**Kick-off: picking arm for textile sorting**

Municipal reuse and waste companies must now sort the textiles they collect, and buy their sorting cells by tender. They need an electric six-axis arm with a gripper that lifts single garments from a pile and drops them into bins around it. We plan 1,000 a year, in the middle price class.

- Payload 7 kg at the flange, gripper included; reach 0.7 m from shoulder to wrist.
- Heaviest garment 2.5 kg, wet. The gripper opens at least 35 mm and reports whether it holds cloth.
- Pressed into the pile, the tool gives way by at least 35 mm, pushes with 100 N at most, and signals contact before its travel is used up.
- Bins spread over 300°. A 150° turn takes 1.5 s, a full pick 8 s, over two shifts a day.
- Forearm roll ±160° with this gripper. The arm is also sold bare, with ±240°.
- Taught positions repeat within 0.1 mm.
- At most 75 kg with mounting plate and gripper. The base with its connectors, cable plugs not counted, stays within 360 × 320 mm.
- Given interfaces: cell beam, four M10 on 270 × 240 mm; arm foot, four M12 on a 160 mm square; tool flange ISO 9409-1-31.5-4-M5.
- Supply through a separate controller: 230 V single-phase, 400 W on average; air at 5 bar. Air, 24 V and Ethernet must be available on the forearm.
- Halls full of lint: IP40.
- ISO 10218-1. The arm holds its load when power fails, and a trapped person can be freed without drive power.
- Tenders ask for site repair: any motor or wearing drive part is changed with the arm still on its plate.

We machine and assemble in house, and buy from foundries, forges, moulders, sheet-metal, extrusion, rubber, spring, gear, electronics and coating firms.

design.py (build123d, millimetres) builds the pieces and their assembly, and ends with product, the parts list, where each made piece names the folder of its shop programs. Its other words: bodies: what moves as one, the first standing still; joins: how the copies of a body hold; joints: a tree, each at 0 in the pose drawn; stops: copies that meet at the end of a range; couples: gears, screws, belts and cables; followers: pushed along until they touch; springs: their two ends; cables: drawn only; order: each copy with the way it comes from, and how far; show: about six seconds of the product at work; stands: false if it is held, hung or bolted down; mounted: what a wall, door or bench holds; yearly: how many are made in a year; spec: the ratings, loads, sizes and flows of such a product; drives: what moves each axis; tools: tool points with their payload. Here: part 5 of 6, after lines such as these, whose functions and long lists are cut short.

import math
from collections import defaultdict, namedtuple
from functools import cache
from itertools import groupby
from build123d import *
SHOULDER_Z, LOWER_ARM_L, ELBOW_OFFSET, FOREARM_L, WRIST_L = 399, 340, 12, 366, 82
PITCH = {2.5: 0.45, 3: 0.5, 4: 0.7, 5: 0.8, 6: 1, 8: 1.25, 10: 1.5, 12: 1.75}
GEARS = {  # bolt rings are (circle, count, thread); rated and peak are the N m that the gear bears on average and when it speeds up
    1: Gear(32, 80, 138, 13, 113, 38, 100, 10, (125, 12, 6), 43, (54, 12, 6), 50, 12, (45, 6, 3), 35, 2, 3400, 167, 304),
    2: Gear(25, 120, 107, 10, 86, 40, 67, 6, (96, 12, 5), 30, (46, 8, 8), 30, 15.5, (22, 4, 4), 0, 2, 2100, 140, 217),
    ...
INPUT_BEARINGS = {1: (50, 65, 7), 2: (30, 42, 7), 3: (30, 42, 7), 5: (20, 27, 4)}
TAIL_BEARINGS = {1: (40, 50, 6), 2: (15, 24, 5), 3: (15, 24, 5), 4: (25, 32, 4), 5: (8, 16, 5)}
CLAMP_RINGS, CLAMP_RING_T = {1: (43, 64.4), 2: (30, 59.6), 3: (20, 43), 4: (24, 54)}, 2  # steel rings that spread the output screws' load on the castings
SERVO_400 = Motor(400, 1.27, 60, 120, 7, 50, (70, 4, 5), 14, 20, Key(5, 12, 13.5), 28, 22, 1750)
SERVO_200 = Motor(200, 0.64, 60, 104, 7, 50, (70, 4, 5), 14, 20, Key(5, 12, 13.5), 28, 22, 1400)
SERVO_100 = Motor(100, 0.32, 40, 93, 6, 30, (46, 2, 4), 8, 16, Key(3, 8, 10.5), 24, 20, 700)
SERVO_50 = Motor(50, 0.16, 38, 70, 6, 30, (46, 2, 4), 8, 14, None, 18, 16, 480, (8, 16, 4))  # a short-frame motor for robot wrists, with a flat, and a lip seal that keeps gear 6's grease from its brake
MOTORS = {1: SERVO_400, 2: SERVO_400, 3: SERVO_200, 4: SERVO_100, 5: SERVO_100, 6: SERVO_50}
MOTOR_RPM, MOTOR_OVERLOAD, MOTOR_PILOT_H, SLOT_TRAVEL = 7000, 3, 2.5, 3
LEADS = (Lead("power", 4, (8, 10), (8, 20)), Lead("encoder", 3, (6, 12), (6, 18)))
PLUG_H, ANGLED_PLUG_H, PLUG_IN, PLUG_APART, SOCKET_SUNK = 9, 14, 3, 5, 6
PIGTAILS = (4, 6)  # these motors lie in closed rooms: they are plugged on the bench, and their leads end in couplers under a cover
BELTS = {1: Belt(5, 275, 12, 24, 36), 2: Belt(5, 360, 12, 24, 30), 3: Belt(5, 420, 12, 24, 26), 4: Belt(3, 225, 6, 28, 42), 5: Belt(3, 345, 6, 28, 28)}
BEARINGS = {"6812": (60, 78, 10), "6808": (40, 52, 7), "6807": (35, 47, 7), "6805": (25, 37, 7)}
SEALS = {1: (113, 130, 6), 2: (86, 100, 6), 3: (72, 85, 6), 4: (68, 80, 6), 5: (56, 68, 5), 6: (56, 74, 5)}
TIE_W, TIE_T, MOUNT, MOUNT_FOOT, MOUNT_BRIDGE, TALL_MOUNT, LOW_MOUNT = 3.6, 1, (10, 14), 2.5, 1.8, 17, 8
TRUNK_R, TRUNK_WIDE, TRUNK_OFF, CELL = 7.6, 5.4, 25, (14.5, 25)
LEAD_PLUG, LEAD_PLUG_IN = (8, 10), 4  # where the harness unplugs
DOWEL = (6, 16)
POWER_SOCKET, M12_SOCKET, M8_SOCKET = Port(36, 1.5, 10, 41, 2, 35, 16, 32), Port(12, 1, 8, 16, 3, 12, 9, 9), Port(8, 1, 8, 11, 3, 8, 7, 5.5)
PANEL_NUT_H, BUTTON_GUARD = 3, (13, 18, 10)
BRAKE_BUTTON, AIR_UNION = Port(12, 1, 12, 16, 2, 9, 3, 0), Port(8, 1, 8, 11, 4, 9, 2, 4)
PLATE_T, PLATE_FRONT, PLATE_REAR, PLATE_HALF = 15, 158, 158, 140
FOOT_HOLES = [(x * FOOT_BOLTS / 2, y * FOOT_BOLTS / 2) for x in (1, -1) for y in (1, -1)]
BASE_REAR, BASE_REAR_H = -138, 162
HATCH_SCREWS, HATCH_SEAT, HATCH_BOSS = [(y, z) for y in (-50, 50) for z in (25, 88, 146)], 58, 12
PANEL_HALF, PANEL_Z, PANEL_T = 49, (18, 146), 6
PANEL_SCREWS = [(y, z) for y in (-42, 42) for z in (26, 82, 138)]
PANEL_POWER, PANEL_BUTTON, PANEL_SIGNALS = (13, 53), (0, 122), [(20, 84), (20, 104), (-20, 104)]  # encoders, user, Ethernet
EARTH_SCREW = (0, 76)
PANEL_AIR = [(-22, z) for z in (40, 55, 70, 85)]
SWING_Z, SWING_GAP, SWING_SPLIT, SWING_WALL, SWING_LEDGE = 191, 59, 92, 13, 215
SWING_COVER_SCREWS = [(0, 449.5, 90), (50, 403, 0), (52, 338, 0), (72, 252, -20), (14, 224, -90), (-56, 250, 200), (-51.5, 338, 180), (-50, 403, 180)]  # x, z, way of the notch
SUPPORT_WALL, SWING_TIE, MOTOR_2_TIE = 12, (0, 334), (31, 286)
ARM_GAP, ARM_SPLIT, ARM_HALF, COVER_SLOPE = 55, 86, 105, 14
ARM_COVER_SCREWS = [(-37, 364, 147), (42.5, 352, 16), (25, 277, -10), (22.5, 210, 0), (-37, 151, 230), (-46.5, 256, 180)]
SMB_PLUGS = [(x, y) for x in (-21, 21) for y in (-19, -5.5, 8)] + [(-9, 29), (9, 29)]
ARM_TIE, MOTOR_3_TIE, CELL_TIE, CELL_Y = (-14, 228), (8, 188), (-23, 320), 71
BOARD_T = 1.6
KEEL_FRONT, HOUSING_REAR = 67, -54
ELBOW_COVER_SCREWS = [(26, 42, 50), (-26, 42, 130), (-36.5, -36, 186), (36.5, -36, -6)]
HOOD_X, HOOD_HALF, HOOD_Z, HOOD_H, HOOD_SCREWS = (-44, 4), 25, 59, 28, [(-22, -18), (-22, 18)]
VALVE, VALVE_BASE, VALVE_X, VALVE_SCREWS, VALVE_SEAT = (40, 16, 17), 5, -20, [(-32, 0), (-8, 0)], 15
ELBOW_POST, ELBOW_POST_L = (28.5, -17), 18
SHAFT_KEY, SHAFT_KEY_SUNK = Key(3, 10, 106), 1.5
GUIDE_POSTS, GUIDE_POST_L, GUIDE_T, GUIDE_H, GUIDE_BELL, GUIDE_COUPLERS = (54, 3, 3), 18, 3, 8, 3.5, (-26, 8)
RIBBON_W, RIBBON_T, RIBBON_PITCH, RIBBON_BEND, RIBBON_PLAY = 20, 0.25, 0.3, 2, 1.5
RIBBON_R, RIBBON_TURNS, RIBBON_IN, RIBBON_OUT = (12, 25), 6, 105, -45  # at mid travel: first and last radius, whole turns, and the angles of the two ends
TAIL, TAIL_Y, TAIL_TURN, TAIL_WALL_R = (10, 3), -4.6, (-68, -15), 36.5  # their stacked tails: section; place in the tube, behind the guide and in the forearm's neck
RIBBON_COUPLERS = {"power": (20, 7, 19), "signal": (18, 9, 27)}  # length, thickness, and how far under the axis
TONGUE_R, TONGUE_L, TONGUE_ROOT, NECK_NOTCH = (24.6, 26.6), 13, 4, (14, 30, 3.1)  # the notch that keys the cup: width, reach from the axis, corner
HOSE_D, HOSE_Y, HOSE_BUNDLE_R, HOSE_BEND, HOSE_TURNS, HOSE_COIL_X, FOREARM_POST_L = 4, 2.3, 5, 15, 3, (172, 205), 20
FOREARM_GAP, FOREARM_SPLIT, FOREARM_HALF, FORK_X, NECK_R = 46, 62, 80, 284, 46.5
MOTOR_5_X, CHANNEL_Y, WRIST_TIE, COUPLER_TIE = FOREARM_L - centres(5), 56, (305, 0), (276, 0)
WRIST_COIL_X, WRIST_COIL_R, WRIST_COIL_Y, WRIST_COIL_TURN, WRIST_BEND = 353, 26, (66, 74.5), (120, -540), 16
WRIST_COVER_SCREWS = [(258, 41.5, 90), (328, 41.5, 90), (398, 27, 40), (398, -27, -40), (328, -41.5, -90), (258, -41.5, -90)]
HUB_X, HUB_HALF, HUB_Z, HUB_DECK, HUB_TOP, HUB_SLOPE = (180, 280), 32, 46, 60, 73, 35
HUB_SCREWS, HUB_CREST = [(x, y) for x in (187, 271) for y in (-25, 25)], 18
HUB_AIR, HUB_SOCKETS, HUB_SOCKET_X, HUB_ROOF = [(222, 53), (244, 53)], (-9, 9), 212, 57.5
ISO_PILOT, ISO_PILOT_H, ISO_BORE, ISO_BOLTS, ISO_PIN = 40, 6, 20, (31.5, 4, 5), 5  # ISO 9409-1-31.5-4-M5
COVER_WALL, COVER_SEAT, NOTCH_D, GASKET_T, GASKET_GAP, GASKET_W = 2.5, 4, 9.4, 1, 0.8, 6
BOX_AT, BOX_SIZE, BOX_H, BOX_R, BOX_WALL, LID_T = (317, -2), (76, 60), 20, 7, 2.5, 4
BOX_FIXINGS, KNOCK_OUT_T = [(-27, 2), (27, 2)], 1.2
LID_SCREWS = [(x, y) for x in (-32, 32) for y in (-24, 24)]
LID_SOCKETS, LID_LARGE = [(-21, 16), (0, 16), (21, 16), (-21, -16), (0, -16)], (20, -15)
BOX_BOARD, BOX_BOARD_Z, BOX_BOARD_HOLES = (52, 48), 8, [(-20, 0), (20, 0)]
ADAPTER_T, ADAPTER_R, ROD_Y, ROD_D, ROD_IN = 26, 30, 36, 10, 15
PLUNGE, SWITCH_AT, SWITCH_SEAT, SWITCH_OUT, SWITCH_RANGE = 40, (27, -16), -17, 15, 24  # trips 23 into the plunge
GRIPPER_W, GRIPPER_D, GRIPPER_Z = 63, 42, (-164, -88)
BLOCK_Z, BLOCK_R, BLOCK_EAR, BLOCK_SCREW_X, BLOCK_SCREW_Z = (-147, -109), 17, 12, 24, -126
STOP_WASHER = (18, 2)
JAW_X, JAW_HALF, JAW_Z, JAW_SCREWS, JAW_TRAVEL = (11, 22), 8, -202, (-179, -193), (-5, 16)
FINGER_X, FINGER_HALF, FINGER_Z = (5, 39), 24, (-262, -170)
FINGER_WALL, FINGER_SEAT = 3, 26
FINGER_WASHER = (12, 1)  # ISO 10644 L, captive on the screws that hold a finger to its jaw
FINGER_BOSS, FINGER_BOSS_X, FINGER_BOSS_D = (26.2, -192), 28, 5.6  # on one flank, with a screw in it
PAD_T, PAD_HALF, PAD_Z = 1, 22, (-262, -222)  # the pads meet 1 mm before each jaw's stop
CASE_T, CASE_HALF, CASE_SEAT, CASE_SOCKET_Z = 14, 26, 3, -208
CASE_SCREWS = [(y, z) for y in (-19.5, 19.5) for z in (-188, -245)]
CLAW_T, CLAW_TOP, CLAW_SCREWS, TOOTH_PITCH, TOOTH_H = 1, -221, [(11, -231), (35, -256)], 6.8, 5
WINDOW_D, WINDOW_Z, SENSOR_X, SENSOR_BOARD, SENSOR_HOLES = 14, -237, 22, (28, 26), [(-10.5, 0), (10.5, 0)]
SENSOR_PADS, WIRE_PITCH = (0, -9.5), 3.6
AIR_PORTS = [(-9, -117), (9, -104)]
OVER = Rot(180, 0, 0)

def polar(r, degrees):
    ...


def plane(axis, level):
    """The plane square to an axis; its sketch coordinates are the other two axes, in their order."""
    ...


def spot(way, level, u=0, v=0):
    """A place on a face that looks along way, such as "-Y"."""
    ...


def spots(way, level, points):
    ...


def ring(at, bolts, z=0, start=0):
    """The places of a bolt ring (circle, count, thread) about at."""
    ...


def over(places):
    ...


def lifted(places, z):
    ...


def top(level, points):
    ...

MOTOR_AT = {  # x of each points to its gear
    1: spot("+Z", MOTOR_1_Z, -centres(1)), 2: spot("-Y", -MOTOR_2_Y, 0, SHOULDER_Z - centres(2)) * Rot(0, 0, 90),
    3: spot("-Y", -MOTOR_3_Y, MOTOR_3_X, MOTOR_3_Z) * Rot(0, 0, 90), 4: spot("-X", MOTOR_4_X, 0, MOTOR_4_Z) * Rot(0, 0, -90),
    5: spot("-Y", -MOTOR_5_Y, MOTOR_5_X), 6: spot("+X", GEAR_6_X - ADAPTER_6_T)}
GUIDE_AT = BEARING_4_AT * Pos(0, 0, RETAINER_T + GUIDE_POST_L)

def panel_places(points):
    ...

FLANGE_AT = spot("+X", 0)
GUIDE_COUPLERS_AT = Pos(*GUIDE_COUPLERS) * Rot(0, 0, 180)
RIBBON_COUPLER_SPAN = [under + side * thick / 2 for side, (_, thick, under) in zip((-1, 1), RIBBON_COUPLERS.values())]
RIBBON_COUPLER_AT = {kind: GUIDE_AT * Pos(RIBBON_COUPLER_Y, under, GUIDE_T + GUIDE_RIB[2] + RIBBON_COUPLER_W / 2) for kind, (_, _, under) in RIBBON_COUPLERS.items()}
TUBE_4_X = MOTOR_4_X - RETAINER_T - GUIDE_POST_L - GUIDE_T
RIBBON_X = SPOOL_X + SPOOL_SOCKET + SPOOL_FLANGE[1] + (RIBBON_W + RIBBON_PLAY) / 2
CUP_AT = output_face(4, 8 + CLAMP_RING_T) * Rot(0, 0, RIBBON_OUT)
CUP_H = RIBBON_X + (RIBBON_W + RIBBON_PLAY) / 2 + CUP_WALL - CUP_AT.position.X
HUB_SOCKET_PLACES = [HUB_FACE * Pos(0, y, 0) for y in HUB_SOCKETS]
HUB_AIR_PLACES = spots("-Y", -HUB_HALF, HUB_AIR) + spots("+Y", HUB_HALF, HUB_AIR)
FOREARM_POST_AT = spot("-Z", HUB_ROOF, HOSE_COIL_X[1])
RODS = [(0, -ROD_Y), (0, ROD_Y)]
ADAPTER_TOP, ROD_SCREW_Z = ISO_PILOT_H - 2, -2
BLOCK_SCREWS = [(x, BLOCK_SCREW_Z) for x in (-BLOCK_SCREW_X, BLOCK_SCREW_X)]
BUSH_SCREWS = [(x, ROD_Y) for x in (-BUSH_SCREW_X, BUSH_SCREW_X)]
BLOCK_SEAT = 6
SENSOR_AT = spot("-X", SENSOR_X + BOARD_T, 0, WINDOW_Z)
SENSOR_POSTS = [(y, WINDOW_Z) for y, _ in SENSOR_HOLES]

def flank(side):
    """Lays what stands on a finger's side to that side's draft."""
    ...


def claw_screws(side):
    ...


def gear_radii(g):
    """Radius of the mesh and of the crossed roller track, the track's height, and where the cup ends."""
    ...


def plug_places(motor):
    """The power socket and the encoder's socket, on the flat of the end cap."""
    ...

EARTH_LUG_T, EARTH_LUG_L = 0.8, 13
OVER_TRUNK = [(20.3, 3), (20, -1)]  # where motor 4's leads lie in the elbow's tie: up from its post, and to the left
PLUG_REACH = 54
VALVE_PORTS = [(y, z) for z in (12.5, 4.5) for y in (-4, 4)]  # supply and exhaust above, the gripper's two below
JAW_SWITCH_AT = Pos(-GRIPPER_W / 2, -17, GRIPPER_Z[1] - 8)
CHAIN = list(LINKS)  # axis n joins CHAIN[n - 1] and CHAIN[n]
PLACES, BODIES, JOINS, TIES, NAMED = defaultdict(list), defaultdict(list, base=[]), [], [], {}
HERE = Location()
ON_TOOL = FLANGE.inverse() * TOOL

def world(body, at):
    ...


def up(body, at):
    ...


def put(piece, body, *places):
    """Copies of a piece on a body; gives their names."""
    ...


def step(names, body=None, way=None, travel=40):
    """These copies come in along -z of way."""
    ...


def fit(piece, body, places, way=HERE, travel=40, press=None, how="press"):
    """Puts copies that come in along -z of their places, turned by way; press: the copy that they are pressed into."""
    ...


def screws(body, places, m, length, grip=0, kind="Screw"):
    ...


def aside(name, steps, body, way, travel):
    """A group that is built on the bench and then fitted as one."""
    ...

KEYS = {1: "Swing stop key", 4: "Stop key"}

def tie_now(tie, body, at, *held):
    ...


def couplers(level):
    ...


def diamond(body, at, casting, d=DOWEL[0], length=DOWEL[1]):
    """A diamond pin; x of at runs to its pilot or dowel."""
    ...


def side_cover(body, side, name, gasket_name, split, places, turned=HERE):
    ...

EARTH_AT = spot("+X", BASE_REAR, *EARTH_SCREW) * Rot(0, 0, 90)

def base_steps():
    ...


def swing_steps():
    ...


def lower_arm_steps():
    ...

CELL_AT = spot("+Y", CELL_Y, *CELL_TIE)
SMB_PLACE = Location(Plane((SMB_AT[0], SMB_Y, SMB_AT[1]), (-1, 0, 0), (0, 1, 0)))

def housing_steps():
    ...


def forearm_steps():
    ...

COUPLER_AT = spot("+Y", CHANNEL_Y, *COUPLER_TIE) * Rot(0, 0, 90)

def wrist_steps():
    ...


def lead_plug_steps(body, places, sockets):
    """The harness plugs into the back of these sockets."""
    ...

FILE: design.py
def harness_steps():
    """The harness is made on the bench with the motor socket on it, and drawn up through the joints one plug at a time; here it is plugged in and tied down.
    Belts 1 and 4 run round it, as in every arm with a hollow gear, and are renewed with it: they come off over its ends, once it is unplugged in the base or in the forearm.
    For belt 4 only the air tubes are drawn back; the couplers on the harness guide are parted, and the guide is drawn off its tube."""
    panel = Location(Plane((BASE_REAR, 0, 0), (0, -1, 0), (-1, 0, 0)))
    on = lambda points: [panel * p for p in panel_places(points)]
    plate = step(put("Connector plate", "base", panel)) + fit("Motor socket", "base", on([PANEL_POWER]), OVER, 30) + fit("M36 panel nut", "base", on([PANEL_POWER]), travel=25)
    plate += fit("Open M12 socket", "base", on(PANEL_SIGNALS), travel=15)
    plate += lead_plug_steps("base", on(PANEL_SIGNALS), plate[-1]["put"])
    plate += fit("Brake button", "base", on([PANEL_BUTTON]), travel=15) + fit("Air union", "base", on(PANEL_AIR), travel=15)
    plate += fit("Earth lug", "base", [EARTH_AT], travel=10) + screws("base", [EARTH_AT], 4, 6, EARTH_LUG_T)
    return aside("connectors", plate, "base", panel, 30) + screws("base", spots("-X", BASE_REAR, PANEL_SCREWS), 4, 12, PANEL_T) + TIES

def cover_steps():
    steps = step(put("Base cover", "base", HERE), "base", spot("+X", 0), 60) + screws("base", spots("+X", HATCH_SEAT, HATCH_SCREWS), 4, 12, COVER_SEAT, "Button screw")
    for side in ("Right", "Left"):
        steps += side_cover("swing", side, "swing cover", "Swing gasket", SWING_SPLIT, SWING_COVER_SCREWS)
        steps += side_cover("lower arm", side, "arm cover", "Arm gasket", ARM_SPLIT, ARM_COVER_SCREWS)
        steps += side_cover("forearm", side, "wrist cover", "Wrist gasket", FOREARM_SPLIT, WRIST_COVER_SCREWS, OVER if side == "Left" else HERE)
    rear = spot("-X", HOUSING_REAR)
    steps += step(put("Elbow gasket", "housing", Location(plane("X", HOUSING_REAR - GASKET_T))), "housing", rear) + step(put("Elbow cover", "housing", HERE), "housing", rear)
    return steps + screws("housing", spots("-X", HOUSING_REAR, ELBOW_COVER_SCREWS), 4, 12, GASKET_GAP + COVER_SEAT, "Button screw")


BOX = spot("-Y", -FOREARM_HALF, *BOX_AT)
LID = BOX * Pos(0, 0, BOX_H)
HUB_ELBOWS = [p * Pos(0, 0, AIR_UNION.collar_h + AIR_UNION.nose_l) * Rot(0, 0, 180) for p in HUB_AIR_PLACES[::2]]


def plug_steps(body, places, port, grip):
    on_collar = lifted(places, port.collar_h)
    return [s for p in on_collar for s in step(put(f"{grip} nut", body, p) + put(f"{grip} grip", body, p), body, p, 20)]


def fitting_steps():
    hub = step(put("Connector hub", "forearm", HERE)) + fit("Air union", "forearm", HUB_AIR_PLACES[:2], travel=15) + fit("Air union", "forearm", HUB_AIR_PLACES[2:], travel=15)
    unions = [s["put"][0] for s in hub[1:]]
    hub += fit("M12 socket", "forearm", HUB_SOCKET_PLACES[:1], travel=15) + fit("Open M12 socket", "forearm", HUB_SOCKET_PLACES[1:], travel=15)
    hub += lead_plug_steps("forearm", HUB_SOCKET_PLACES, [s["put"][0] for s in hub[-2:]])
    saddle = FOREARM_POST_AT * Pos(0, 0, FOREARM_POST_L)
    hub += fit("Forearm post", "forearm", [FOREARM_POST_AT]) + fit("Low tie mount", "forearm", [saddle])
    hub += screws("forearm", [saddle], 3, 8, MOUNT_FOOT, "Button screw") + tie_now("Forearm tie", "forearm", saddle, hub[-1]["put"][0])
    steps = aside("hub", hub, "forearm", HERE, 40) + screws("forearm", top(HUB_DECK - 3, HUB_SCREWS), 4, 16, 0, "Button screw")
    for place, union in zip(HUB_ELBOWS, unions):
        steps += fit("Stem elbow", "forearm", [place], travel=10, press=union)
    steps += plug_steps("forearm", HUB_SOCKET_PLACES[:1], M12_SOCKET, "M12 plug")
    steps += fit("Valve", "housing", [Pos(0, 0, HOOD_Z + VALVE_BASE)]) + screws("housing", top(HOOD_Z, VALVE_SCREWS), 3, 20, VALVE_SEAT, "Button screw")
    steps += fit("Hood", "housing", [HERE]) + screws("housing", top(HOOD_Z, HOOD_SCREWS), 4, 10, COVER_SEAT)
    on = lambda at, level, points: [at * p for p in top(level, points)]
    steps += fit("Junction box", "forearm", [BOX]) + screws("forearm", on(BOX, BOX_WALL, BOX_FIXINGS), 2.9, 9.5, 0, "Tapping screw")
    steps += fit("Junction board", "forearm", [BOX * Pos(0, 0, BOX_BOARD_Z)]) + screws("forearm", on(BOX, BOX_BOARD_Z, BOX_BOARD_HOLES), 2.2, 6.5, BOARD_T, "Tapping screw")
    lid = step(put("Junction lid", "forearm", LID)) + fit("M8 socket", "forearm", on(LID, LID_T, LID_SOCKETS), travel=12) + fit("Open M12 socket", "forearm", on(LID, LID_T, [LID_LARGE]), travel=12)
    lid += fit("M8 panel nut", "forearm", over(on(LID, 0, LID_SOCKETS)), travel=8) + fit("M12 panel nut", "forearm", over(on(LID, 0, [LID_LARGE])), travel=8)
    steps += aside("lid", lid, "forearm", LID, 20) + screws("forearm", on(LID, LID_T, LID_SCREWS), 2.9, 13, 0, "Tapping screw")
    return steps + plug_steps("forearm", on(LID, LID_T, LID_SOCKETS), M8_SOCKET, "M8 plug")


SIDES = {"right jaw": HERE, "left jaw": Rot(0, 0, 180)}
CASE_SOCKET = spot("+X", FINGER_X[1] + CASE_T, 0, CASE_SOCKET_Z) * Rot(0, 0, 30)
GRIPPER_ELBOWS = [p * Rot(0, 0, -90) for p in spots("-X", -GRIPPER_W / 2, AIR_PORTS)]


def finger_steps(jaw):
    side, outer = SIDES[jaw], FINGER_X[1]
    on = lambda places: [side * p for p in places]
    finger = step(put("Finger", jaw, side))
    name = finger[0]["put"][0]
    finger += fit("Window", jaw, on([spot("-X", FINGER_X[0], 0, WINDOW_Z)]), travel=5, press=name, how="glue")
    finger += step(put("Finger pad", jaw, side * Location(plane("X", FINGER_X[0] - PAD_T))), jaw, side * spot("-X", 0), 5)
    JOINS.append([finger[-1]["put"][0], name, "glue"])
    finger += fit("Sensor board", jaw, on([SENSOR_AT]), OVER, 25)
    finger += screws(jaw, on(spots("+X", SENSOR_X, SENSOR_POSTS)), 2.2, 6.5, BOARD_T, "Tapping screw")
    finger += screws(jaw, on([spot("-X", FINGER_BOSS_X, *FINGER_BOSS)]), 2.2, 6.5, 0, "Tapping screw")
    for s in (-1, 1):
        finger += step(put("Claw", jaw, side * flank(s) * Location(plane("Y", s * FINGER_HALF + (CLAW_T if s > 0 else 0)))), jaw, side * claw_screws(s)[0])
        finger += screws(jaw, on(claw_screws(s)), 2.9, 6.5, CLAW_T, "Tapping screw")
    out = side * spot("+X", 0)
    steps = aside(f"{jaw} finger", finger, jaw, out, 30) + fit("Finger screw", jaw, on(spots("+X", FINGER_SEAT + FINGER_WASHER[1], [(0, z) for z in JAW_SCREWS])), travel=13)
    case = step(put("Sensor case", jaw, side)) + fit("M8 socket" if jaw == "right jaw" else "Open M8 socket", jaw, on([CASE_SOCKET]), travel=12)
    case += fit("M8 panel nut", jaw, on([CASE_SOCKET * Pos(0, 0, -COVER_WALL) * OVER]), travel=8)
    return steps + aside(f"{jaw} case", case, jaw, out, 20) + screws(jaw, on(spots("+X", outer, CASE_SCREWS)), 2.9, 9.5, CASE_SEAT, "Tapping screw")


def tool_steps():
    on = lambda places: [ON_TOOL * p for p in places]
    adapter = step(put("Tool adapter", "flange", ON_TOOL)) + fit("Guide rod", "flange", on(top(BLOCK_Z[0], RODS)), OVER, 25)
    adapter += screws("flange", on(top(ROD_SCREW_Z, RODS)), 5, 20) + diamond("flange", FLANGE_AT * Pos(ISO_BOLTS[0] / 2, 0) * OVER, "Tool adapter-1", ISO_PIN, 10)
    adapter += fit("Plunge switch", "flange", on([spot("-Z", -ADAPTER_T, *SWITCH_AT)]), travel=15)
    steps = aside("adapter", adapter, "flange", FLANGE_AT, 20) + screws("flange", ring(FLANGE_AT, ISO_BOLTS, 0, 45), 5, 20, 13)
    steps += fit("Plunge buffer", "flange", on([spot("-Z", -ADAPTER_T)]), travel=12) + fit("Plunge spring", "flange", on(top(BLOCK_Z[1], RODS)), OVER, 120)
    gripper = step(put("Gripper body", "gripper", HERE) + put("Jaw switch", "gripper", JAW_SWITCH_AT) + [put("Gripper jaw", jaw, side)[0] for jaw, side in SIDES.items()])
    for side in SIDES.values():
        block = step(put("Bush block", "gripper", side)) + fit("Linear bush", "gripper", [side * spot("+Z", BLOCK_Z[1], 0, ROD_Y)], travel=35)
        block += screws("gripper", [side * p for p in top(BLOCK_Z[1], BUSH_SCREWS)], 4, 8, 0, "Button screw")
        gripper += aside(block[0]["put"][0].lower(), block, "gripper", side * spot("+Y", 0), 20)
        gripper += screws("gripper", [side * p for p in spots("+Y", GRIPPER_D / 2, BLOCK_SCREWS)], 5, 16, BLOCK_SEAT)
    gripper += fit("Air elbow", "gripper", GRIPPER_ELBOWS, travel=10) + finger_steps("right jaw") + finger_steps("left jaw")
    gripper += plug_steps("right jaw", [CASE_SOCKET], M8_SOCKET, "M8 angled plug")
    steps += aside("gripper", gripper, "gripper", OVER, 70)
    ends = on(spots("-Z", BLOCK_Z[0], RODS))
    return steps + fit("Stop washer", "flange", ends, travel=10) + screws("flange", ends, 5, 12, STOP_WASHER[1])


ORDER = base_steps() + swing_steps() + lower_arm_steps() + housing_steps() + forearm_steps() + wrist_steps() + harness_steps() + cover_steps() + fitting_steps() + tool_steps()


# ================================================================ cables
# The harness is laid out in the calibration pose, where the links' frames differ only by these shifts
SHIFT = {"base": Vector(), "swing": Vector(), "lower arm": Vector(0, 0, SHOULDER_Z), "housing": Vector(0, 0, SHOULDER_Z + LOWER_ARM_L)}
SHIFT["forearm"] = SHIFT["housing"] + (0, 0, ELBOW_OFFSET)
SHIFT["tilt body"] = SHIFT["forearm"] + (FOREARM_L, 0, 0)
SHIFT = defaultdict(Vector, SHIFT)
Corner = namedtuple("Corner", "body at radius")
BLACK, GREY, WHITE, ORANGE, VIOLET, BLUE = "#121212 rubber", "#3c3d40 plastic", "#ededea plastic", "#d9741c plastic", "#6a4a9a plastic", "#7fb2ec plastic"
WRAP_D, WRAP_PITCH = 14, 17
CABLES = []


def via(body, *points, radius=None):
    """Corners of a cable's way in one body's frame."""
    return [Corner(body, SHIFT[body] + Vector(*p), radius) for p in points]


def port_point(at, z=0):
    return tuple((at * Pos(0, 0, z)).position)


def station(body, point, direction):
    at = Location(Plane(point - SHIFT[body], z_dir=direction))
    return [body, [round(v, 2) for v in world(body, at)], [round(v, 4) for v in up(body, at)]]


def lay(d, finish, corners):
    """A cable in straight runs, bent at each corner to its own radius or to a little over three diameters."""
    ways = [(b.at - a.at).normalized() for a, b in zip(corners, corners[1:])]
    through, last, apart = [station(corners[0].body, corners[0].at, ways[0])], corners[0].at, 1.5 * min(d, 1)
    for corner, a, b in zip(corners[1:], ways, ways[1:]):
        angle, r = math.radians(a.get_angle(b)), corner.radius or 3.3 * d
        parts = math.ceil(angle / 0.56) if angle > 0.01 else 0
        run, inward = r * math.tan(angle / 2), (b - a * a.dot(b)).normalized() if parts else Vector()
        for k in range(parts + 1):
            t = angle * k / max(parts, 1)
            point = corner.at + a * (r * math.sin(t) - run) + inward * r * (1 - math.cos(t))
            if (point - last).length > apart and (point - corners[-1].at).length > apart:
                through.append(station(corner.body, point, a * math.cos(t) + inward * math.sin(t)))
                last = point
    CABLES.append({"d": d, "finish": finish, "through": [*through, station(corners[-1].body, corners[-1].at, ways[-1])]})


def drape(d, finish, corners):
    """A cable that hangs freely through points."""
    points = [Vector(*world(c.body, Pos(c.at - SHIFT[c.body]))) for c in corners]
    ways = [(b - a).normalized() for a, b in zip(points, points[1:])]
    ways = [ways[0], ways[0], *[(a + b).normalized() for a, b in zip(ways[1:-2], ways[2:-1])], ways[-1], ways[-1]]
    CABLES.append({"d": d, "finish": finish, "through": [[c.body, [round(v, 2) for v in p], [round(v, 4) for v in w]] for c, p, w in zip(corners, points, ways)]})


def spiral_wrap(corners):
    """A sleeve that hangs through points, and the dark joint between its turns."""
    drape(WRAP_D, GREY, corners)
    through, turned, side = CABLES[-1]["through"], 0, Vector(0, 0, 1)
    for body, run in groupby(through, lambda s: s[0]):
        run, joint = [(Vector(p), Vector(w)) for _, p, w in run], []
        for (a, out), (b, into) in zip(run, run[1:]):
            curve = Edge.make_bezier(a, a + out * (b - a).length / 3, b - into * (b - a).length / 3, b)
            count = math.ceil(6 * curve.length / WRAP_PITCH)
            for k in range(count):
                along, turned = curve % (k / count), turned + 360 * curve.length / count / WRAP_PITCH
                side = (side - along * side.dot(along)).normalized()
                spoke = side.rotate(Axis((0, 0, 0), along), turned)
                way = (along.cross(spoke) * math.pi * WRAP_D + along * WRAP_PITCH).normalized()
                joint.append([body, [round(v, 2) for v in curve @ (k / count) + spoke * (WRAP_D / 2 - 0.2)], [round(v, 4) for v in way]])
        if len(joint) > 6:
            CABLES.append({"d": 1.2, "finish": BLACK, "through": joint})


# The trunk runs along axes 1 to 3, so that each joint only twists it. Its leads are loose ETFE cores in slip sleeves, greased where they twist, and each length
# is tied with its axis at mid travel. The ties stand in the base, in both left cheeks, beside belt 4, in the forearm and on motors 4 and 6; every lead passes
# one on each side of each joint that twists it, so that no plug is an anchor. The elbow's length is 220 and turns +-135 degrees; that draws its outer leads in by 5,
# which the bow in the arm's cheek gives twice over.
SWING_RUN, ARM_RUN = (gap + SUPPORT_WALL + TRUNK_OFF for gap in (SWING_GAP, ARM_GAP))
TRUNK = (via("base", (0, 0, 120)) + via("swing", (0, 0, 241), (0, SWING_RUN, 241), (0, SWING_RUN, SHOULDER_Z), radius=21)
         + via("lower arm", (0, 8, 0), radius=21) + via("lower arm", (-18, 10, 55), (-14, 14, 134), radius=28) + via("lower arm", (-14, ARM_RUN, 210), radius=21)
         + via("lower arm", (-14, ARM_RUN, 239), (-24, ARM_RUN, 261), (7, ARM_RUN, 299), radius=25) + via("lower arm", (0, ARM_RUN, LOWER_ARM_L), radius=21)
         + via("housing", (0, 28.5, 0), (-72, 30.3, -9.3), (-72, 0, ELBOW_OFFSET), radius=17.6))
IN_SWING, PAST_SWING, IN_WAIST, AT_BOARD, AT_ELBOW, AT_GUIDE = 1, 3, 6, 8, 11, 13  # corners at which leads join or leave
RING = [polar(5.6, 22.5 + 45 * k) for k in range(8)]
HEART, BESIDE = [(-1.6, 0), (1.6, 0)], [(10.3, 0), (-10.3, 0), (8.6, 4.3), (8.6, -4.3)]
LOOPED = [(8, -5), (11, -3), (9, -1)]  # the places of the leads of encoders 4 to 6 in the arm's tie


def wound(start, end, radii, levels):
    """The corners of a coil about axis 4, between two angles, two radii and two levels along it."""
    count, corners = round(abs(end - start) / 30), []
    for k in range(count):
        angle, r, x = (a + (b - a) * (k + 0.5) / count for a, b in ((start, end), radii, levels))
        corners += via("forearm", (x, *polar(r / math.cos(math.radians(end - start) / count / 2), angle)), radius=r - 0.5)
    return corners


def ribbon_way():
    """The middle of the six flat cables. They are polyimide flexible circuits, each with two tails at each end that stand square to the wound length and are laid on each other.
    Only the wound length moves; the tails lie still along the guard tube's wall, and in the forearm they are stuck to the wall by their adhesive backing."""
    (x, y), (first, last), tongue_end, on_tongue = TAIL_TURN, RIBBON_R, CUP_AT.position.X + CUP_H + TONGUE_L, TONGUE_R[0] - TAIL[1] / 2
    across, upward = polar(1, RIBBON_IN)
    still = [(x, y, -RIBBON_COUPLER_SPAN[0]), (x, y, 0), (x, TAIL_Y, 0), (RIBBON_X, TAIL_Y, 0), (RIBBON_X, TAIL_Y, (first - TAIL_Y * across) / upward)]
    turning = [(RIBBON_X, last), (RIBBON_X + RIBBON_W / 2, on_tongue), (tongue_end + 3, on_tongue), (tongue_end + 7, TAIL_WALL_R), (HOSE_COIL_X[0], TAIL_WALL_R)]
    coil = wound(RIBBON_IN, RIBBON_OUT + math.degrees(RIBBON_BEND / last) - 360 * RIBBON_TURNS, RIBBON_R, (RIBBON_X, RIBBON_X))
    return (via("housing", *[(x, y, ELBOW_OFFSET + z) for x, y, z in still], radius=RIBBON_BEND) + coil
            + via("forearm", *[(x, *polar(r, RIBBON_OUT)) for x, r in turning], radius=RIBBON_BEND))


def in_stack(k):
    """How far the k-th flat cable lies outside the middle of the six."""
    return (k - (len(RIBBON_POLES) - 1) / 2) * RIBBON_PITCH


RIBBON_WAY = ribbon_way()
HOSE_COIL_R = HUB_ROOF - FOREARM_POST_L - LOW_MOUNT - HOSE_BUNDLE_R
HOSE_WAY = (via("housing", (TUBE_4_X, HOSE_Y, ELBOW_OFFSET)) + via("forearm", (149, HOSE_Y, 0), (163, -16, -8), (171, -20, 12), (172, -10, 26), radius=HOSE_BEND)
            + wound(90, 90 - 360 * HOSE_TURNS, (HOSE_COIL_R, HOSE_COIL_R), HOSE_COIL_X) + via("forearm", (HOSE_COIL_X[1], 0, HOSE_COIL_R)))
HOSE_SLOTS = [(0, y * HOSE_D / 2, z * HOSE_D / 2) for y, z in ((1, 1), (-1, 1), (-1, -1), (1, -1))]
# Each air tube: how far back it loops under the elbow cover; its union on the hub; past the tie, how far to the left it runs, its next corner, and where it turns to the union
HOSE_ENDS = [(-75, 2, 16, (207, 13, 42), 9), (-80, 3, 18, (228, 10, 28), 13), (-78, 0, 13, (240, 13, 19), -17), (-74, 1, 14, (230, 19, 21), -15)]
# Where each round lead enters its coupler: how far under and behind the coupler's middle. The flat cables are stacked in this order.
RIBBON_POLES = [("power", -1.5, -2.5), ("power", 1, 4), ("signal", 2.5, -0.5), ("signal", -2.5, 2), ("signal", -2.5, -3), ("signal", 2.5, -4)]


def trunk(slot, first, last, way=TRUNK):
    """The corners of one lead, which keeps its place in the section of the trunk or of another bundle."""
    offset, corners = Vector(*slot), []
    ways = [(b.at - a.at).normalized() for a, b in zip(way, way[1:])]
    for corner, a, b in zip(way, [ways[0], *ways], [*ways, ways[-1]]):
        radius = corner.radius - offset.dot((b - a * a.dot(b)).normalized()) if corner.radius and a is not b else corner.radius
        corners.append(Corner(corner.body, corner.at + offset - a * (offset.dot(b) / (1 + a.dot(b))), radius))
        offset -= (a + b) * (offset.dot(b) / (1 + a.dot(b)))
    return corners[first:last + 1]


def from_panel(start, side, z, slot):
    """From the back of the connector plate, past motor 1 on one side at the height z, to the foot of the trunk."""
    (y0, z0), plug = start, (LEAD_PLUG[1] - LEAD_PLUG_IN) * (start in PANEL_SIGNALS)
    return via("base", (BASE_REAR + 2 + plug, y0, z0), (-127 + plug / 2, y0, z0), (-103, side * 38, z), (-75, side * 38, z), (-40, side * 50, z), (slot[0], side * 50, z), (*slot, z))


def power_pin(k):
    y, z = polar(8, 60 * k + 30)
    return PANEL_POWER[0] + y, PANEL_POWER[1] + z


def plug_point(n, which, out=3, back=0):
    """A point on the lead of motor n; which is 0 for power and 1 for the encoder."""
    return tuple((MOTOR_AT[n] * Pos(0, 0, -back) * plug_places(MOTORS[n])[which] * Pos(0, 0, out)).position)


def rear_of(n, which, *more):
    """The last corners of a lead that comes to its plug from behind the motor."""
    return via(CHAIN[n - 1], *[plug_point(n, which, back=b) for b in (*more, LEADS[which].plug[1] / 2)])


def on_board(k, height=0):
    return tuple((SMB_PLACE * Pos(*SMB_PLUGS[k], BOARD_T + height)).position)


def to_board(k):
    return via("lower arm", on_board(k, 17), on_board(k))


def from_board(k):
    """A lead that leaves the board downward, and turns up into the trunk under the arm's tie."""
    (x, _, z), y, (u, v) = on_board(k), ARM_SPLIT + 2 + 3.2 * k, LOOPED[k]
    up_again = [(ARM_TIE[0] + u, ARM_RUN + v, ARM_TIE[1] + rise) for rise in (-14, 11)]
    return via("lower arm", on_board(k), (x, y, z), (x + 10, y, z - 16), (x + 10, y, up_again[0][2]), *up_again, radius=9.3)


def pigtail(n, which, *more):
    """The last corners of a lead that comes along its motor from the flange; more: (how far before the plug, how far over the frame)."""
    lead = LEADS[which]
    return via(CHAIN[n - 1], *[plug_point(n, which, SOCKET_SUNK + lead.d / 2 + lift, -along) for along, lift in (*more, (lead.plug[1] / 2, 0))], radius=3 * lead.d)


def coupler_end(at, level, which, side, beyond=0):
    return port_point(at * couplers(level)[which][1] * Pos(0, side * (LEADS[which].coupler[1] / 2 + beyond)))


def to_motor_4(which, finish, corners):
    """A lead of motor 4. It is tied with the trunk and loops over the guide to its coupler; the pigtail comes to that from below, through the belt."""
    d, (high, aside), end = LEADS[which].d, OVER_TRUNK[which], lambda *way: coupler_end(GUIDE_AT * GUIDE_COUPLERS_AT, GUIDE_T, which, *way)
    y, z, (x, far, _), crest = ELBOW_POST[0] + aside, ELBOW_POST[1] + high, end(1), ELBOW_OFFSET + (23, 18.5)[which]
    over_trunk = via("housing", (9 + 3 * which, y - 1, z + 8), (-24, y - 1, z + 3), (-46, y, z), (-62, y, z), radius=3 * d)
    lay(d, finish, corners + over_trunk + via("housing", (-62, y - 2, crest), (-62, far, crest), radius=crest - 18) + via("housing", end(1, 2), end(1)))
    tail = pigtail(4, which, (110 + 7 * which, 2), (75, 2), (40, 0.4))
    deep, _, level = tail[0].at - SHIFT["housing"]
    lay(d, finish, via("housing", end(-1), end(-1, 3), (deep, far, level), radius=3 * d) + tail)


def turned_at(corners, x, d):
    """These corners, with the last one moved along its run to x."""
    a, b = (c.at for c in corners[-2:])
    return [*corners[:-1], Corner("housing", a + (b - a) * (x - a.X) / (b.X - a.X), 3 * d)]


def over_axis_4(k, d, finish, corners, onward):
    """A round lead as far as its coupler on the harness guide, and from there the k-th flat cable."""
    kind, under, behind = RIBBON_POLES[k]
    plug, socket = via("housing", *[port_point(RIBBON_COUPLER_AT[kind] * Pos(side * RIBBON_COUPLERS[kind][0] / 2, under), behind) for side in (1, -1)])
    lay(d, finish, [*turned_at(corners, plug.at.X, d), plug])
    flat = trunk((in_stack(k), 0, 0), 1, len(RIBBON_WAY), RIBBON_WAY)
    x, y, z = flat[0].at.X, flat[0].at.Y, RIBBON_COUPLER_AT[kind].position.Z
    lay(RIBBON_T, finish, via("housing", (x, socket.at.Y, z), (x, y, z), radius=RIBBON_BEND) + flat + [c._replace(radius=c.radius or RIBBON_BEND) for c in onward])


def to_hub(k, corners):
    """An air tube, which lies free from the elbow's tie to the tie under the hub."""
    (loop, union, out, middle, back), (first, *coil, tied) = HOSE_ENDS[k], trunk(HOSE_SLOTS[k], 0, len(HOSE_WAY), HOSE_WAY)
    x, y, z = port_point(HUB_AIR_PLACES[union], -AIR_UNION.length)
    into_tube, past_tie = Corner("housing", Vector(loop, first.at.Y, first.at.Z), 3 * HOSE_D), Corner("forearm", Vector(tied.at.X, out, tied.at.Z), 3 * HOSE_D)
    lay(HOSE_D, BLUE, [*turned_at(corners, loop, HOSE_D), into_tube, *coil, past_tie, *via("forearm", middle, (x, back, z), (x, y, z), radius=3 * HOSE_D)])


def wrist_way():
    """The middle of motor 6's two leads: from their tie in the left cheek, side by side round the coil, and in through the trunnion."""
    (first, last), (low, high) = WRIST_COIL_TURN, WRIST_COIL_Y
    corners = via("forearm", *[(WRIST_TIE[0] + along, low, 0) for along in (-2, 8)], radius=WRIST_BEND)
    for angle in range(first + 15, last, -30):
        x, z = polar(WRIST_COIL_R / math.cos(math.radians(15)), angle)
        corners += via("forearm", (WRIST_COIL_X + x, low + (high - low) * (angle - first) / (last - first), z), radius=WRIST_COIL_R - 0.5)
    inward = [(WRIST_COIL_X - WRIST_COIL_R, high, 11), (FOREARM_L - 19, high, 19), (FOREARM_L, high, 0), (FOREARM_L, 0, 0)]
    return corners + via("forearm", *inward, radius=WRIST_BEND)


def to_motor_6(which, finish, corners):
    """A lead of motor 6, which is round again from its coupler in the left cheek."""
    d, (x, _, z), end = LEADS[which].d, plug_point(6, which), lambda *way: coupler_end(COUPLER_AT, LOW_MOUNT, which, *way)
    over_axis_4(1 + 2 * which, d, finish, corners, via("forearm", (222, 50, z / 2), end(1, 20), end(1)))
    lay(d, finish, via("forearm", end(-1), end(-1, 4)) + trunk((0, 0, math.copysign(d / 2, z)), 0, -2, wrist_way()) + pigtail(6, which, (-x, 0)))

def harness():
    signal, user, ethernet = PANEL_SIGNALS
    (x2, _), (x3, z3), (y2, y3) = MOTOR_2_TIE, MOTOR_3_TIE, (gap + SUPPORT_WALL + TALL_MOUNT + 2.5 for gap in (SWING_GAP, ARM_GAP))
    lay(5, ORANGE, from_panel(power_pin(4), 1, 34, (32, 0))[:-1] + via("base", plug_point(1, 0, 70), plug_point(1, 0, PLUG_H - PLUG_IN)))
    lay(5, ORANGE, from_panel(power_pin(5), 1, 40, BESIDE[3]) + trunk(BESIDE[3], IN_SWING, IN_SWING)
        + via("swing", (9, 58, 246), (x2, y2, 250), (x2, y2, plug_point(2, 0)[2]), radius=15.5) + rear_of(2, 0, 28))
    over_mount = [(-3.7, ARM_GAP + 13, z3 - 24), (x3, y3, z3 - 24), (x3, y3, z3 + 24), (-3.7, ARM_GAP + 13, z3 + 24)]
    lay(5, ORANGE, from_panel(power_pin(3), 1, 52, BESIDE[2]) + trunk(BESIDE[2], IN_SWING, IN_WAIST) + via("lower arm", (-3.7, 45, z3 - 24), *over_mount, radius=15.5) + rear_of(3, 0, 13))
    to_motor_4(0, ORANGE, from_panel(power_pin(0), 1, 46, BESIDE[0]) + trunk(BESIDE[0], IN_SWING, IN_WAIST) + trunk(BESIDE[2], IN_WAIST + 1, AT_ELBOW))
    over_axis_4(0, 4, ORANGE, from_panel(power_pin(2), 1, 58, RING[1]) + trunk(RING[1], IN_SWING, AT_GUIDE), via("forearm", (212, 41, -5), (252.5, 42, -5)) + rear_of(5, 0))
    to_motor_6(0, ORANGE, from_panel(power_pin(1), 1, 64, RING[2]) + trunk(RING[2], IN_SWING, AT_GUIDE))
    lay(3, VIOLET, from_panel(signal, 1, signal[1], HEART[1]) + trunk(HEART[1], IN_SWING, AT_BOARD) + to_board(6))
    lay(3, VIOLET, via("base", plug_point(1, 1, PLUG_H - PLUG_IN), (*HEART[0], plug_point(1, 1)[2])) + trunk(HEART[0], IN_SWING, AT_BOARD) + to_board(5))
    lay(3, VIOLET, rear_of(2, 1, 68)[::-1] + trunk(BESIDE[1], PAST_SWING, AT_BOARD) + to_board(4))
    lay(3, VIOLET, rear_of(3, 1, 15)[::-1] + via("lower arm", (-22, 44, 211), (-28, 86, 211)) + to_board(3))
    to_motor_4(1, VIOLET, from_board(0) + trunk(BESIDE[0], AT_BOARD + 1, AT_ELBOW))
    over_axis_4(2, 3, VIOLET, from_board(1) + trunk(HEART[1], AT_BOARD + 2, AT_GUIDE), via("forearm", (212, 41, 5), (252.5, 41, 5)) + rear_of(5, 1))
    to_motor_6(1, VIOLET, from_board(2) + trunk(HEART[0], AT_BOARD + 2, AT_GUIDE))
    for k, port, side, slot, socket in ((4, user, 1, RING[0], HUB_SOCKET_PLACES[0]), (5, ethernet, -1, RING[7], HUB_SOCKET_PLACES[1])):
        (x, y, z), r = port_point(socket, -23), TAIL_WALL_R + in_stack(k)
        under, fold, start = math.degrees(math.acos(y / r)), math.degrees((RIBBON_BEND + 0.5) / r), x - TAIL[0]
        onward = via("forearm", (start, *polar(r, RIBBON_OUT))) + wound(RIBBON_OUT + fold, under - fold, (r, r), (start, x))
        onward += via("forearm", (x, *polar(r, under)), (x, y, z), port_point(socket, LEAD_PLUG_IN - LEAD_PLUG[1] - M12_SOCKET.length))
        over_axis_4(k, 4, GREY, from_panel(port, side, port[1] - 6, slot) + trunk(slot, IN_SWING, AT_GUIDE), onward)
    for k, (port, slot) in enumerate(zip(PANEL_AIR, RING[3:7])):
        to_hub(k, from_panel(port, -1, port[1], slot) + trunk(slot, IN_SWING, AT_GUIDE))
    for x in (-1, 1):
        lead = [tuple((CELL_AT * Pos(x, CELL[1] / 2 + along, LOW_MOUNT + CELL[0] / 2)).position) for along in (0, 4.5)]
        socket = Vector(on_board(7)) + (x, 0, 0)
        lay(1.2, GREY, via("lower arm", *lead, tuple(socket + (0, 6, 0)), tuple(socket)))
    inside = BASE_REAR + 2
    for y in (-1.5, 1.5):
        button, socket = (PANEL_BUTTON[0] + y, PANEL_BUTTON[1]), (PANEL_POWER[0] + y, PANEL_POWER[1])
        lay(2, GREY, via("base", (inside + 4, *button), (-112, *button), (-112, *socket), (inside, *socket)))
    earth, (y, z) = (PANEL_POWER[0] - 4, PANEL_POWER[1] + 3), EARTH_SCREW
    lay(2.5, "#9bb52a plastic", via("base", (inside, *earth), (-118, *earth), (-118, y + 4, z + 24), (inside, y, z + 24), (inside, y, z + EARTH_LUG_L)))


def box_lead(k):
    """The first points of the lead of one of the junction box's plugs."""
    at = LID * Pos(*LID_SOCKETS[k], LID_T + M8_SOCKET.collar_h + PLUG_REACH)
    return via("forearm", port_point(at), port_point(at, 3))


def loose_tie(finish, middle, along, r):
    """A tie round leads that hang beside the forearm, drawn as a ring"""
    hoop = Plane(SHIFT["forearm"] + middle, z_dir=along) * Edge.make_circle(r)
    CABLES.append({"d": 2, "finish": finish, "through": [station("forearm", hoop @ (k / 12), hoop % (k / 12)) for k in range(13)]})


def valve_tube(k):
    y, z = VALVE_PORTS[k]
    return via("housing", *[(x, y, HOOD_Z + VALVE_BASE + z) for x in (HOOD_X[1] - 4, HOOD_X[1] + 2)])


def on_tool(*points):
    return via("flange", *[port_point(ON_TOOL * Pos(*p)) for p in points])


def moved(corners, shift):
    return [c._replace(at=c.at + shift) for c in corners]


def tool_leads():
    """What hangs outside the arm: the valve's tubes, and the leads of the junction box with their spare length tied up under it.
    All that crosses axis 4 bows out far enough to wind round the neck at +-180 degrees: the valve's two tubes need 283 between their fittings for that, and have 333."""
    supply = [via("housing", (28, -15, 76), (66, -72, 71)) + via("forearm", (116, -122, 66), (160, -136, 70), (180, -104, 60), (178, -60, 53)),
              via("housing", (26, 11, 75)) + via("forearm", (42, 34, 56), (58, 68, 44), (88, 112, 32), (128, 138, 26), (163, 116, 32), (172, 68, 49))]
    wrap = (via("housing", (31, 18, 83), (34, 22, 84))
            + via("forearm", (42, 54, 69), (49, 92, 50), (76, 128, 16), (170, 124, 2), (255, 100, 36), (301, 98, 48), (355, 100, 25), (406, 99, -21))
            + on_tool((83, 31, 23), (56, -26, 16), (9, -57, 13), (-26, -50, -1), (-46, -35, -14)))
    down = on_tool((-44, -16, -42))
    arch = via("forearm", (302, -18, 112), (351, -42, 110))
    sleeve = via("forearm", (392, -66, 98), (412, -79, 85), (429, -92, 62), (432, -101, 32), (422, -104, -3), (401, -108, -33), (372, -112, -56))
    inlet = via("forearm", (325, -128, -64), (288, -159, -67), (268, -188, -54), (281, -193, -25))
    pressure = via("forearm", (302, -202, 5), (312, -238, -6), (298, -258, -13), (263, -249, -3), (207, -212, 25), (106, -133, 39)) + via("housing", (34, -50, 67))
    solenoid = (via("forearm", (312, -194, 4), (298, -200, -26), (309, -172, -41), (335, -142, -50), (370, -126, -46), (400, -128, -22), (427, -128, -31), (426, -128, -55),
                        (396, -126, -63), (362, -122, -66), (326, -142, -62), (300, -182, -42), (268, -205, -14), (205, -186, 10), (104, -138, 26))
                + via("housing", (14, -72, 56), (-38, -44, 61), (-64, -19, 68)))
    finger = (via("forearm", (336, -190, 6), (328, -196, -22), (335, -165, -42), (352, -137, -56), (374, -124, -66), (404, -123, -74), (430, -111, -72), (426, -86, -74),
                        (375, -52, -84))
              + on_tool((-68, 70, -30))
              + via("gripper", (-62, 62, -93), (-69, 55, -149), (-52, 50, -190), (13, 48, -192), (62, 44, -176)))
    switches = (via("forearm", (316, -186, -24), (312, -186, -50), (330, -150, -62), (362, -134, -66), (370, -116, -72), (342, -110, -80), (310, -126, -98), (283, -146, -108), (268, -150, -96),
                        (282, -134, -78), (298, -114, -48), (256, -104, -22), (215, -94, 3), (172, -68, 32), (122, -22, 58), (84, 20, 54), (52, 56, 38)))
    jaw_lead = on_tool((92, 32, 12), (54, -28, -3), (-4, -62, -12), (-41, -48, -26), (-44, -26, -50))
    plunge_lead = on_tool((56, -8, 14), (34, -18, 2))
    for k, elbow in enumerate(HUB_ELBOWS):
        drape(4, BLUE, valve_tube(k) + supply[k] + via("forearm", *[tuple((elbow * Pos(x, 0, 6)).position) for x in (20, 0)]))
    for k, elbow in enumerate(GRIPPER_ELBOWS):
        end = via("gripper", *[tuple((elbow * Pos(x, 0, 6)).position) for x in (24, 0)])
        drape(4, BLUE, valve_tube(k + 2) + moved(wrap, (0, 4.2 * k - 2.1, 0)) + down + end)
    spiral_wrap(wrap)
    spiral_wrap(sleeve)
    loose_tie(BLACK, (364, -124, -58), (1, 0.2, 0), 15)
    loose_tie(WHITE, (339, -146, -55), (1, 0.8, -0.3), 12)
    hub_plug = [port_point(HUB_SOCKET_PLACES[0], M12_SOCKET.collar_h + PLUG_REACH + z) for z in (0, 3)]
    drape(6, GREY, via("forearm", *hub_plug) + arch + sleeve + inlet + box_lead(3)[::-1])
    top_of_valve = HOOD_Z + VALVE_BASE + 8
    drape(3.5, WHITE, box_lead(0) + pressure + via("housing", (5, -11, top_of_valve), (-4, -11, top_of_valve)))
    drape(4.5, BLACK, box_lead(1) + solenoid + via("housing", (HOOD_X[0] - 1, 0, top_of_valve), (VALVE_X - VALVE[0] / 2, 0, top_of_valve)))
    finger_plug = [tuple((CASE_SOCKET * Pos(x, 0, M8_SOCKET.collar_h + M8_SOCKET.nose_l + 16.5)).position) for x in (23, 20)]
    drape(4.5, BLACK, box_lead(2) + finger + via("right jaw", *finger_plug))
    for x, finish in ((-1, BLACK), (1, "#24489c plastic")):
        drape(2.5, finish, box_lead(4) + moved(switches + wrap[3:-5] + jaw_lead, (x, 0, x)) + via("gripper", *[port_point(JAW_SWITCH_AT * Pos(-1.3, x / 2), z) for z in (9, 0)]))
    drape(2.5, BLACK, box_lead(4) + switches + wrap[3:-4] + plunge_lead + on_tool(*[(*SWITCH_AT, SWITCH_SEAT + z) for z in (6, 3)]))
    for (x, y), port in [*[(p, M8_SOCKET) for p in LID_SOCKETS], (LID_LARGE, M12_SOCKET)]:
        lay(2, GREY, via("forearm", port_point(LID * Pos(x, y, LID_T - port.length)), port_point(BOX * Pos(x, y, BOX_BOARD_Z + BOARD_T))))
    for jaw, side in SIDES.items():
        outer, z = FINGER_X[1] + CASE_T - M8_SOCKET.length, WINDOW_Z - SENSOR_PADS[1]
        for k in (-1.5, -0.5, 0.5, 1.5):  # supply, return, lamp and signal
            pin, pad = 1.4 * k, WIRE_PITCH * k
            points = [(outer, pin, CASE_SOCKET_Z), (outer - 6, pin, CASE_SOCKET_Z), (outer - 6, pad, z), (SENSOR_X + BOARD_T, pad, z)]
            lay(1, GREY, via(jaw, *[port_point(side * Pos(*p)) for p in points]))


harness()
tool_leads()


# ================================================================ the list of pieces
def made(name, material, finish, **more):
    return {name: {"folder": name.lower().replace(" ", "_"), "material": material, "finish": finish, **more}}


def thread(at, m, length, male=False, pitch=None):
    """A thread that starts at a place and runs along its -z."""
    ends = [[round(v, 3) for v in (at * Pos(0, 0, z)).position] for z in (0, -length)]
    return {"male": male, "d": m, "pitch": pitch or PITCH[m], "from": ends[0], "to": ends[1]}


def bought(name, what, finish, material, grams, threads=(), **more):
    return {name: {"bought": what, "finish": finish, "material": material, "grams": round(grams, 1), **({"threads": list(threads)} if threads else {}), **more}}


WHITE_PAINT, WHITE_PLASTIC, BLACK_PAINT, BLACK_PLASTIC = "#f1f1ec paint", "#f1f1ec plastic", "#17181a paint", "#17181a plastic"
PIECES = {}
for name in ("Base", "Swing", "Swing support", "Lower arm", "Arm support", "Elbow housing", "Extension", "Forearm", "Tilt body"):
    PIECES |= made(name, "aluminium A356", WHITE_PAINT)
for name in ("Base cover", "Elbow cover", *[f"{side} {link} cover" for side in ("Right", "Left") for link in ("swing", "arm", "wrist")]):
    PIECES |= made(name, "PC-ABS", WHITE_PLASTIC)
for name in ("Swing gasket", "Arm gasket", "Wrist gasket", "Elbow gasket"):
    PIECES |= made(name, "rubber NBR", "#c9c9c4 rubber")
for name in ("Floor plate", "Connector plate", "Motor plate 2", "Motor plate 3", "Wrist motor plate", "Bearing retainer"):
    PIECES |= made(name, "mild steel S235", "zinc steel")
PIECES |= made("Mounting plate", "mild steel S235", "zinc steel", threads=[thread(p, 12, PLATE_T) for p in top(PLATE_T, FOOT_HOLES)])
for name in ("Arm motor pulley", "Gear pulley 1", "Gear pulley 2", "Gear pulley 3", "Drive shaft", "Stop lug 2", "Stop lug 3", *KEYS.values()):
    PIECES |= made(name, "steel C45", "blackened steel")
for n in CLAMP_RINGS:
    PIECES |= made(f"Clamp ring {n}", "alloy steel 42CrMo4", "blackened steel")
for name in ("Wrist motor pulley", "Gear pulley 5", "Shaft pulley", "Trunnion", "Motor 6 adapter", "Motor plate 1"):
    PIECES |= made(name, "aluminium 6061-T6", "aluminium")
for name in ("Guard tube 1", "Guard tube 4", "Calibration plate", "Claw"):
    PIECES |= made(name, "stainless steel 304", "stainless steel")
for name in ("Hood", "Junction box", "Sensor case"):
    PIECES |= made(name, "PC-ABS", BLACK_PLASTIC)
for name in ("Harness guide", "Harness bush"):
    PIECES |= made(name, "acetal (POM)", WHITE_PLASTIC)
for name in ("Measuring board", "Junction board", "Sensor board"):
    PIECES |= made(name, "FR4", "green")
PIECES |= made("Finger pad", "rubber NBR", "#3a3440 rubber") | made("Finger", "PA6-GF30", "#55565a plastic")
PIECES |= made("Junction lid", "acetal (POM)", BLACK_PLASTIC) | made("Connector hub", "aluminium 6061-T6", WHITE_PAINT)
PIECES |= made("Tool adapter", "aluminium 6061-T6", BLACK_PAINT) | made("Bush block", "aluminium 6061-T6", BLACK_PAINT) | made("Tool flange", "steel C45", "nickel")
PIECES |= made("Guide rod", "hardened shaft steel", "steel") | made("Plunge spring", "stainless steel 304", "stainless steel")
PIECES |= made("Harness spool", "acetal (POM)", WHITE_PLASTIC) | made("Harness cup", "acetal (POM)", WHITE_PLASTIC)

for n, g in GEARS.items():
    shaft = "sealed hollow input shaft in ball bearings, " if g.hollow else "input shaft in ball bearings, " if n in BELTS else ""
    unit, cup = f"strain wave gearbox size {g.size}, {g.ratio}:1, {shaft}with crossed roller bearing", gear_radii(g)[3]
    spline, outer, inner, flexspline, generator = (share * g.grams for share in {1: (0.42, 0.16, 0.25, 0.025, 0.145), 4: (0.26, 0.14, 0.38, 0.03, 0.19), 6: (0.38, 0.11, 0.35, 0.05, 0.11)}.get(n, (0.32, 0.18, 0.31, 0.035, 0.155)))
    PIECES |= bought(f"Circular spline {n}", unit, "steel", "ductile iron", spline) | bought(f"Roller bearing outer ring {n}", unit, "steel", "bearing steel", outer)
    PIECES |= bought(f"Roller bearing inner ring {n}", unit, "steel", "bearing steel", inner, [thread(p, g.out_bolts[2], g.length - cup - 1) for p in ring(HERE, g.out_bolts, g.length)])
    PIECES |= bought(f"Flexspline {n}", unit, "steel", "alloy steel", flexspline)
    PIECES |= bought(f"Wave generator {n}", unit, "steel", "alloy steel", generator, [thread(p, g.hub_bolts[2], 9) for p in over(ring(HERE, g.hub_bolts, -g.hub_l))])
    for name, sizes in (("Input bearing", INPUT_BEARINGS), ("Tail bearing", TAIL_BEARINGS)):
        if n in sizes:
            d, big, w = sizes[n]
            PIECES |= bought(f"{name} {n}", unit, "steel", "bearing steel", (big**2 - d**2) * w / 230)
    if g.hollow:
        PIECES |= bought(f"Input seal {n}", unit, "black rubber", "rubber NBR", TAIL_BEARINGS[n][1] / 10)
    PIECES |= bought(f"Lip seal {n}", "radial lip seal {} x {} x {} NBR".format(*SEALS[n]), "black rubber", "rubber NBR", SEALS[n][1] / 4)
for motor in (SERVO_400, SERVO_200, SERVO_100, SERVO_50):
    sealed = "shaft seal, " if motor.seal else ""
    unit, size = f"AC servo motor 200 V {motor.watts} W, {motor.torque} Nm, {MOTOR_RPM} rpm, with {sealed}24 V brake, and absolute encoder that also reports the PTC thermal protector", f"Motor {motor.watts} W"
    PIECES |= bought(f"{size} stator", unit, "black paint", "steel", 0.52 * motor.grams) | bought(f"{size} rotor", unit, "steel", "steel", 0.2 * motor.grams)
    PIECES |= bought(f"{size} brake", unit, "dark grey paint", "steel", 0.23 * motor.grams) | bought(f"{size} encoder", unit, "#8c1c18 plastic", "PBT", 0.05 * motor.grams)
    if motor.seal:
        PIECES |= bought(f"{size} seal", unit, "black rubber", "rubber NBR", motor.seal[1] / 10)
for n, b in BELTS.items():
    PIECES |= bought(f"Belt {n}", f"toothed belt HTD {b.length}-{b.pitch}M-{b.width}", "black rubber", "rubber CR", b.length * b.width * b.pitch / 1400)
for name, grams in (("6812", 105), ("6808", 33), ("6807", 29)):
    for half, share in (("outer", 0.6), ("inner", 0.4)):
        PIECES |= bought(f"Bearing {name} {half}", "ball bearing {}-2RS, {} x {} x {}".format(name, *BEARINGS[name]), "steel", "bearing steel", share * grams)
PIECES |= {f"Bearing 6805 {half}": {"bought": "BEARING 6805"} for half in ("outer", "inner")}
PORTS = {"M12 socket": (M12_SOCKET, "panel socket M12, keyed, with a plug-in back", 14), "M8 socket": (M8_SOCKET, "panel socket M8, 4 poles, keyed", 6),
         "Brake button": (BRAKE_BUTTON, "push button 24 V 3 A with guard collar, brake release", 16), "Air union": (AIR_UNION, "bulkhead push-in union for 4 mm tube", 6)}
for name, (port, what, grams) in PORTS.items():
    nose = [thread(Pos(0, 0, port.collar_h + port.nose_l), port.nose, port.nose_l, True, 1)] if port in (M8_SOCKET, M12_SOCKET) else []
    PIECES |= bought(name, what, "nickel", "brass", grams, [thread(HERE, port.m, port.length, True, port.pitch), *nose])
    if nose:  # the same socket without a plug on it
        PIECES |= bought(f"Open {name}", what, "nickel", "brass", grams, [thread(HERE, port.m, port.length, True, port.pitch)])
PIECES |= bought("Motor socket", "jam-nut panel socket M36, 48 poles, 250 V 10 A, keyed", "nickel", "brass", 130,
                 [thread(Pos(0, 0, POWER_SOCKET.length - PANEL_T), POWER_SOCKET.m, POWER_SOCKET.length, True, POWER_SOCKET.pitch)])
for port in (M8_SOCKET, M12_SOCKET, POWER_SOCKET):
    PIECES |= bought(f"M{port.m} panel nut", f"lock nut M{port.m} x {port.pitch} of a panel socket", "nickel", "brass", port.m / 6, [thread(OVER, port.m, PANEL_NUT_H, pitch=port.pitch)])
for name in ("Base tie", "Trunk tie", "Lead tie", "Cell tie", "Elbow tie", "Guide tie", "Ribbon tie", "Cup tie", "Forearm tie", "Wrist tie", "Coupler tie"):
    PIECES |= bought(name, f"cable tie {TIE_W} x 140", BLACK_PLASTIC, "PA6", 0.5, flexible=True)
for n in PIGTAILS:
    PIECES |= bought(f"Motor {n} tie", f"heat-stabilised cable tie {TIE_W} x 200", BLACK_PLASTIC, "PA6", 0.8, flexible=True)
for lead, rating, finish in zip(LEADS, ("6 poles, 250 V 9 A", "5 poles, 50 V 2 A"), (BLACK_PLASTIC, WHITE_PLASTIC)):
    for form in ("Straight", "Angled"):
        PIECES |= bought(f"{form} {lead.name} plug", f"{form.lower()} keyed {lead.name} plug of a servo motor, {rating}", finish, "PA6", 2)
    PIECES |= bought(f"{lead.name.capitalize()} coupler", f"keyed in-line {lead.name} plug and socket, {rating}", finish, "PA6", lead.d - 1)
for kind, rating, finish in zip(RIBBON_COUPLERS, ("12 poles, 250 V 5 A", "32 poles, 50 V 1 A, shielded"), (BLACK_PLASTIC, WHITE_PLASTIC)):
    PIECES |= bought(f"Ribbon {kind} coupler", f"keyed latching wire-to-flat-cable {kind} plug and socket, {rating}", finish, "PA6", 3)
for name, high in (("Tall tie mount", TALL_MOUNT), ("Low tie mount", LOW_MOUNT)):
    PIECES |= bought(name, f"saddle for cable ties, {high} high, screwed", WHITE_PLASTIC, "PA6", high / 8)
for name, key in (("Arm motor key", SERVO_400.key), ("Wrist motor key", SERVO_100.key), ("Shaft key", SHAFT_KEY)):
    PIECES |= bought(name, "parallel key DIN 6885 A, {0} x {0} x {1}".format(*key), "steel", "steel", key.width**2 * key.length / 140)
for d, length in (DOWEL, (5, 10), (3, 8)):
    PIECES |= bought(f"Diamond pin {d}x{length}", f"diamond locating pin {d} x {length}, hardened and ground, shank m6, head f7", "steel", "tool steel", d**2 * length / 190)
